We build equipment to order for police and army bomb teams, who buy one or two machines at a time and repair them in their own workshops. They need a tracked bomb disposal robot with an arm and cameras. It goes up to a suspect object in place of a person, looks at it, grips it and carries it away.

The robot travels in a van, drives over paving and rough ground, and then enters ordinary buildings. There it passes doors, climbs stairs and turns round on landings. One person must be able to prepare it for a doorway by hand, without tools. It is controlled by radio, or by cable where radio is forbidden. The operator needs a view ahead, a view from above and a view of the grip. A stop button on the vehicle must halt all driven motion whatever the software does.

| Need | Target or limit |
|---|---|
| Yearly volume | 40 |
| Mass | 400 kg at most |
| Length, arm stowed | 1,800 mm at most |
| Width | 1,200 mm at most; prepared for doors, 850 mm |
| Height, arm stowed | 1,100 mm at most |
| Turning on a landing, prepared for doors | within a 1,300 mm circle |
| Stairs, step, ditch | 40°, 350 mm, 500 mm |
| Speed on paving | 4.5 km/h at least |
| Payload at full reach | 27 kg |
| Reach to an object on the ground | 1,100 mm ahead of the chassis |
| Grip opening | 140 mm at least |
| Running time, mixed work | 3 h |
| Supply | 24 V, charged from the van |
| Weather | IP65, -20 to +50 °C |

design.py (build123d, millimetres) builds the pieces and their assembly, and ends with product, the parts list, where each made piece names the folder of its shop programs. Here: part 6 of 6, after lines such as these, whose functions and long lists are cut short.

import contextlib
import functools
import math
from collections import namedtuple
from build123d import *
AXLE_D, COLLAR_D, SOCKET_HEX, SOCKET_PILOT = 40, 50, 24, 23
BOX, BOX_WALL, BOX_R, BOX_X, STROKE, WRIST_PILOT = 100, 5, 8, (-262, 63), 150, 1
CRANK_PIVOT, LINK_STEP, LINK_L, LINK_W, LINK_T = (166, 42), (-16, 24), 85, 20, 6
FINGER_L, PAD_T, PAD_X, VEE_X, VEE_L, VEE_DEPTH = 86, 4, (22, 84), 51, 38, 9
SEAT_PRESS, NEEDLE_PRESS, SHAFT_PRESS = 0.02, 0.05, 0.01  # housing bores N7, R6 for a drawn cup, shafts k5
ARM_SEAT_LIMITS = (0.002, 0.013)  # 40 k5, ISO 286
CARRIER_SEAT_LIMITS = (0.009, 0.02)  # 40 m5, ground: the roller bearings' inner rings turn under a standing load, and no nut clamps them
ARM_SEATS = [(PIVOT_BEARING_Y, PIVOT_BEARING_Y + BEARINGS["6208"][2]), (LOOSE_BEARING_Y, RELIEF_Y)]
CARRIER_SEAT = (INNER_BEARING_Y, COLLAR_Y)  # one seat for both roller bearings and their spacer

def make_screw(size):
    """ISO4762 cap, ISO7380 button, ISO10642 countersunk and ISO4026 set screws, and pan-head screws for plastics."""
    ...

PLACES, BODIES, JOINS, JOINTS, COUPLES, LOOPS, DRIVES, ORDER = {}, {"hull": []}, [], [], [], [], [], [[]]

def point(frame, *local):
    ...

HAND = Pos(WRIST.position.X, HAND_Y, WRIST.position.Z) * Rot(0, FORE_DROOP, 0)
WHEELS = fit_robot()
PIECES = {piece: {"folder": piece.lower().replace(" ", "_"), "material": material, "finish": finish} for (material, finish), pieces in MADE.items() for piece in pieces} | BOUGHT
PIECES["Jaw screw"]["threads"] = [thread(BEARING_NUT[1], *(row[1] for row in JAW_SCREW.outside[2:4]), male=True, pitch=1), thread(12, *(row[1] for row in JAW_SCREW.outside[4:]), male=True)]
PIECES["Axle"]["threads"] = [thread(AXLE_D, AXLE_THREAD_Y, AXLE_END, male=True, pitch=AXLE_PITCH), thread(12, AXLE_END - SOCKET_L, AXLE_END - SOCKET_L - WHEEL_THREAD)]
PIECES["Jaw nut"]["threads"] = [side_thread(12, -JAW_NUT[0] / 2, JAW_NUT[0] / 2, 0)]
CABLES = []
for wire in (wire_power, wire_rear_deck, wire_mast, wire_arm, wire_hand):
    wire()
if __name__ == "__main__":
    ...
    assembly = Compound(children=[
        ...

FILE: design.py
        *[at * part for part in [make_screw("ISO7380 M6x20")] for at in PLACES["Button screw M6x20"]],  # Button screw M6x20
        PLACES["Button screw M8x16"][0] * make_screw("ISO7380 M8x16"),  # Button screw M8x16-1
        *[at * part for part in [make_screw("ISO7380 M8x20")] for at in PLACES["Button screw M8x20"]],  # Button screw M8x20
        *[at * part for part in [make_screw("ISO4762 M3x10")] for at in PLACES["Cap screw M3x10"]],  # Cap screw M3x10
        *[at * part for part in [make_screw("ISO4762 M4x8")] for at in PLACES["Cap screw M4x8"]],  # Cap screw M4x8
        *[at * part for part in [make_screw("ISO4762 M4x10")] for at in PLACES["Cap screw M4x10"]],  # Cap screw M4x10
        *[at * part for part in [make_screw("ISO4762 M4x16")] for at in PLACES["Cap screw M4x16"]],  # Cap screw M4x16
        *[at * part for part in [make_screw("ISO4762 M5x10")] for at in PLACES["Cap screw M5x10"]],  # Cap screw M5x10
        *[at * part for part in [make_screw("ISO4762 M5x12")] for at in PLACES["Cap screw M5x12"]],  # Cap screw M5x12
        *[at * part for part in [make_screw("ISO4762 M5x16")] for at in PLACES["Cap screw M5x16"]],  # Cap screw M5x16
        *[at * part for part in [make_screw("ISO4762 M5x20")] for at in PLACES["Cap screw M5x20"]],  # Cap screw M5x20
        *[at * part for part in [make_screw("ISO4762 M6x20")] for at in PLACES["Cap screw M6x20"]],  # Cap screw M6x20
        *[at * part for part in [make_screw("ISO4762 M6x25")] for at in PLACES["Cap screw M6x25"]],  # Cap screw M6x25
        *[at * part for part in [make_screw("ISO4762 M6x30")] for at in PLACES["Cap screw M6x30"]],  # Cap screw M6x30
        *[at * part for part in [make_screw("ISO4762 M6x40")] for at in PLACES["Cap screw M6x40"]],  # Cap screw M6x40
        *[at * part for part in [make_screw("ISO4762 M6x80")] for at in PLACES["Cap screw M6x80"]],  # Cap screw M6x80
        *[at * part for part in [make_screw("ISO4762 M8x16")] for at in PLACES["Cap screw M8x16"]],  # Cap screw M8x16
        *[at * part for part in [make_screw("ISO4762 M8x20")] for at in PLACES["Cap screw M8x20"]],  # Cap screw M8x20
        *[at * part for part in [make_screw("ISO4762 M8x25")] for at in PLACES["Cap screw M8x25"]],  # Cap screw M8x25
        *[at * part for part in [make_screw("ISO4762 M8x35")] for at in PLACES["Cap screw M8x35"]],  # Cap screw M8x35
        *[at * part for part in [make_screw("ISO4762 M8x70")] for at in PLACES["Cap screw M8x70"]],  # Cap screw M8x70
        *[at * part for part in [make_screw("ISO10642 M3x8")] for at in PLACES["Countersunk screw M3x8"]],  # Countersunk screw M3x8
        *[at * part for part in [make_screw("ISO10642 M3x12")] for at in PLACES["Countersunk screw M3x12"]],  # Countersunk screw M3x12
        *[at * part for part in [make_screw("ISO10642 M3x16")] for at in PLACES["Countersunk screw M3x16"]],  # Countersunk screw M3x16
        *[at * part for part in [make_screw("ISO10642 M3x20")] for at in PLACES["Countersunk screw M3x20"]],  # Countersunk screw M3x20
        *[at * part for part in [make_screw("ISO10642 M3x25")] for at in PLACES["Countersunk screw M3x25"]],  # Countersunk screw M3x25
        *[at * part for part in [make_screw("ISO10642 M5x35")] for at in PLACES["Countersunk screw M5x35"]],  # Countersunk screw M5x35
        *[at * part for part in [make_screw("ISO10642 M6x25")] for at in PLACES["Countersunk screw M6x25"]],  # Countersunk screw M6x25
        *[at * part for part in [make_screw("ISO10642 M6x30")] for at in PLACES["Countersunk screw M6x30"]],  # Countersunk screw M6x30
        *[at * part for part in [make_screw("ISO10642 M6x40")] for at in PLACES["Countersunk screw M6x40"]],  # Countersunk screw M6x40
        *[at * part for part in [make_screw("ISO10642 M8x20")] for at in PLACES["Countersunk screw M8x20"]],  # Countersunk screw M8x20
        *[at * part for part in [make_screw("ISO10642 M8x25")] for at in PLACES["Countersunk screw M8x25"]],  # Countersunk screw M8x25
        *[at * part for part in [make_screw("ISO10642 M8x30")] for at in PLACES["Countersunk screw M8x30"]],  # Countersunk screw M8x30
        *[at * part for part in [make_screw("ISO4026 M3x8")] for at in PLACES["Set screw M3x8"]],  # Set screw M3x8
        *[at * part for part in [make_screw("ISO4026 M4x8")] for at in PLACES["Set screw M4x8"]],  # Set screw M4x8
        *[at * part for part in [make_screw("ISO4026 M5x5")] for at in PLACES["Set screw M5x5"]],  # Set screw M5x5
        PLACES["Set screw M6x6"][0] * make_screw("ISO4026 M6x6"),  # Set screw M6x6-1
        *[at * part for part in [make_screw("ISO4026 M6x8")] for at in PLACES["Set screw M6x8"]],  # Set screw M6x8
        *[at * part for part in [make_screw("ISO4026 M6x10")] for at in PLACES["Set screw M6x10"]],  # Set screw M6x10
        *[at * part for part in [make_screw("TAPPING 2.9x13")] for at in PLACES["Tapping screw 2.9x13"]],  # Tapping screw 2.9x13
        *[at * part for part in [make_screw("TAPPING 2.9x19")] for at in PLACES["Tapping screw 2.9x19"]],  # Tapping screw 2.9x19
    ])

    product = {
        "name": "Tracked bomb disposal robot",
        "yearly": 40,
        "pieces": PIECES,
        "bodies": BODIES,
        "joins": JOINS,
        "joints": JOINTS,
        "loops": LOOPS,
        "couples": COUPLES,
        "drives": DRIVES,
        "tolerances": {"Axle": {"features": [{"at": [(AXLE_D + SHAFT_PRESS) / 2, 0, sum(seat) / 2], "size": [round(limit - SHAFT_PRESS, 3) for limit in limits], "ra": 0.8}
                                             for seats, limits in (([CARRIER_SEAT], CARRIER_SEAT_LIMITS), (ARM_SEATS, ARM_SEAT_LIMITS)) for seat in seats]}},
        "rolls": {"along": [1, 0, 0], "wheels": WHEELS},
        "tools": [{"on": "Gripper body-1", "at": point(HAND, CRANK_PIVOT[0] + LINK_L + VEE_X, 0, 0), "payload_kg": 27}],
        # Rails: 24 V from two 12 V 65 Ah batteries, through a 200 A fuse and the isolator (25 mm2).
        #   Drive rail, 24 V, 160 A on stairs, 300 A for a second: behind the contactor, whose coil the stop button breaks. With the contactor open, the bypass diode leads braking current
        #   back to the batteries, so the rail stays within 1 V of them. The stop board charges the rail through 4.7 ohm before the contactor may close, and reads it, so a welded contactor is found.
        #   Brake rail, 24 V 5 A: through a relay on the stop board, whose coil the stop button breaks too. It feeds every spring brake; controllers and boards only switch their minus.
        #   Two more contacts of that relay carry the precharge and the 24 V of the pan and tilt servos, so the button breaks these too, whatever the software holds on.
        #   Logic rail, 24 V 3 A: from the isolator through a 15 A fuse to the stop board (10 A fuse) and the control board (5 A fuse), which makes 12 V 2 A (radio, mast and driving cameras, speaker) and 5 V.
        #   Charging, 24 V up to 25 A: from its own socket through a 30 A fuse to the batteries, with the isolator on or off. With dead batteries, a supply on that socket
        #   also swings the arm off the battery cover. The batteries' gas goes by hoses to flame arresters outside, and never enters the hull.
        # Side drives, each 75 A, 150 A peak: a drive controller each (16 mm2), with brake output and encoder input.
        # Track arms 13 A (a track arm board for each pair), turret 8 A, shoulder 9 A (held to 11 A at its peak), elbow 8 A, wrist 4 A (a joint board each): 15 A fuse for the bridge, which takes 20 A for seconds, a shunt
        #   that limits the torque, 2 A fuse for the logic, inputs for the motor's encoder and the joint's read head, on the drive rail and CAN. Each pair of track arms has a 30 A fuse,
        #   and so has the arm, whose bus (4 mm2, XT60 plugs) runs through the hollow joints; its axes share that current.
        # The control board drives the pan and tilt servos, the zoom (serial) and the mast lamp, and through the stop board the precharge and the contactor. Tether and accessory socket have
        # a CAN bus of their own, so a pinched tether leaves the drives to the radio. Its video switch gives radio and tether one of three cameras.
        # The hand board (10 A fuse) drives the extension actuator (2.5 A), the roll motor (2.5 A) and its brake, and the jaw motor (2.9 A, by the slip ring), reads the current and
        #   the encoder or potentiometer of each, and feeds the arm's lamp and its camera.
        # Plus, minus and signals that share a way are drawn as one cable
        "cables": CABLES,
        "order": ORDER[0],
        "show": [
            {"move": {"roll": 400, "front right track arm": 30, "rear right track arm": 25, "shoulder": 60, "elbow": 40}, "seconds": 1.5},
            {"move": {"front right track arm": -10, "shoulder": 135, "elbow": 105, "wrist": -20, "turret": -25, "tilt": -20, "pan": -20, "jaws": 6000}, "seconds": 1.5},
            {"move": {"extension": STROKE, "wrist roll": 90}, "seconds": 1},
            {"move": {"jaws": 1200}, "seconds": 0.8},
            {"move": {"shoulder": 95, "turret": 40, "extension": 0, "pan": 40, "tilt": 15}, "seconds": 1.5},
        ],
        # an estimate. Hull and links are sealed to IP65; the hand, with its sliding ram, is only proof against splashes
        "spec": {"grams": 360000, "size": [None, 1090, None], "volts": 24, "ip": 65, "run_hours": 3},
    }
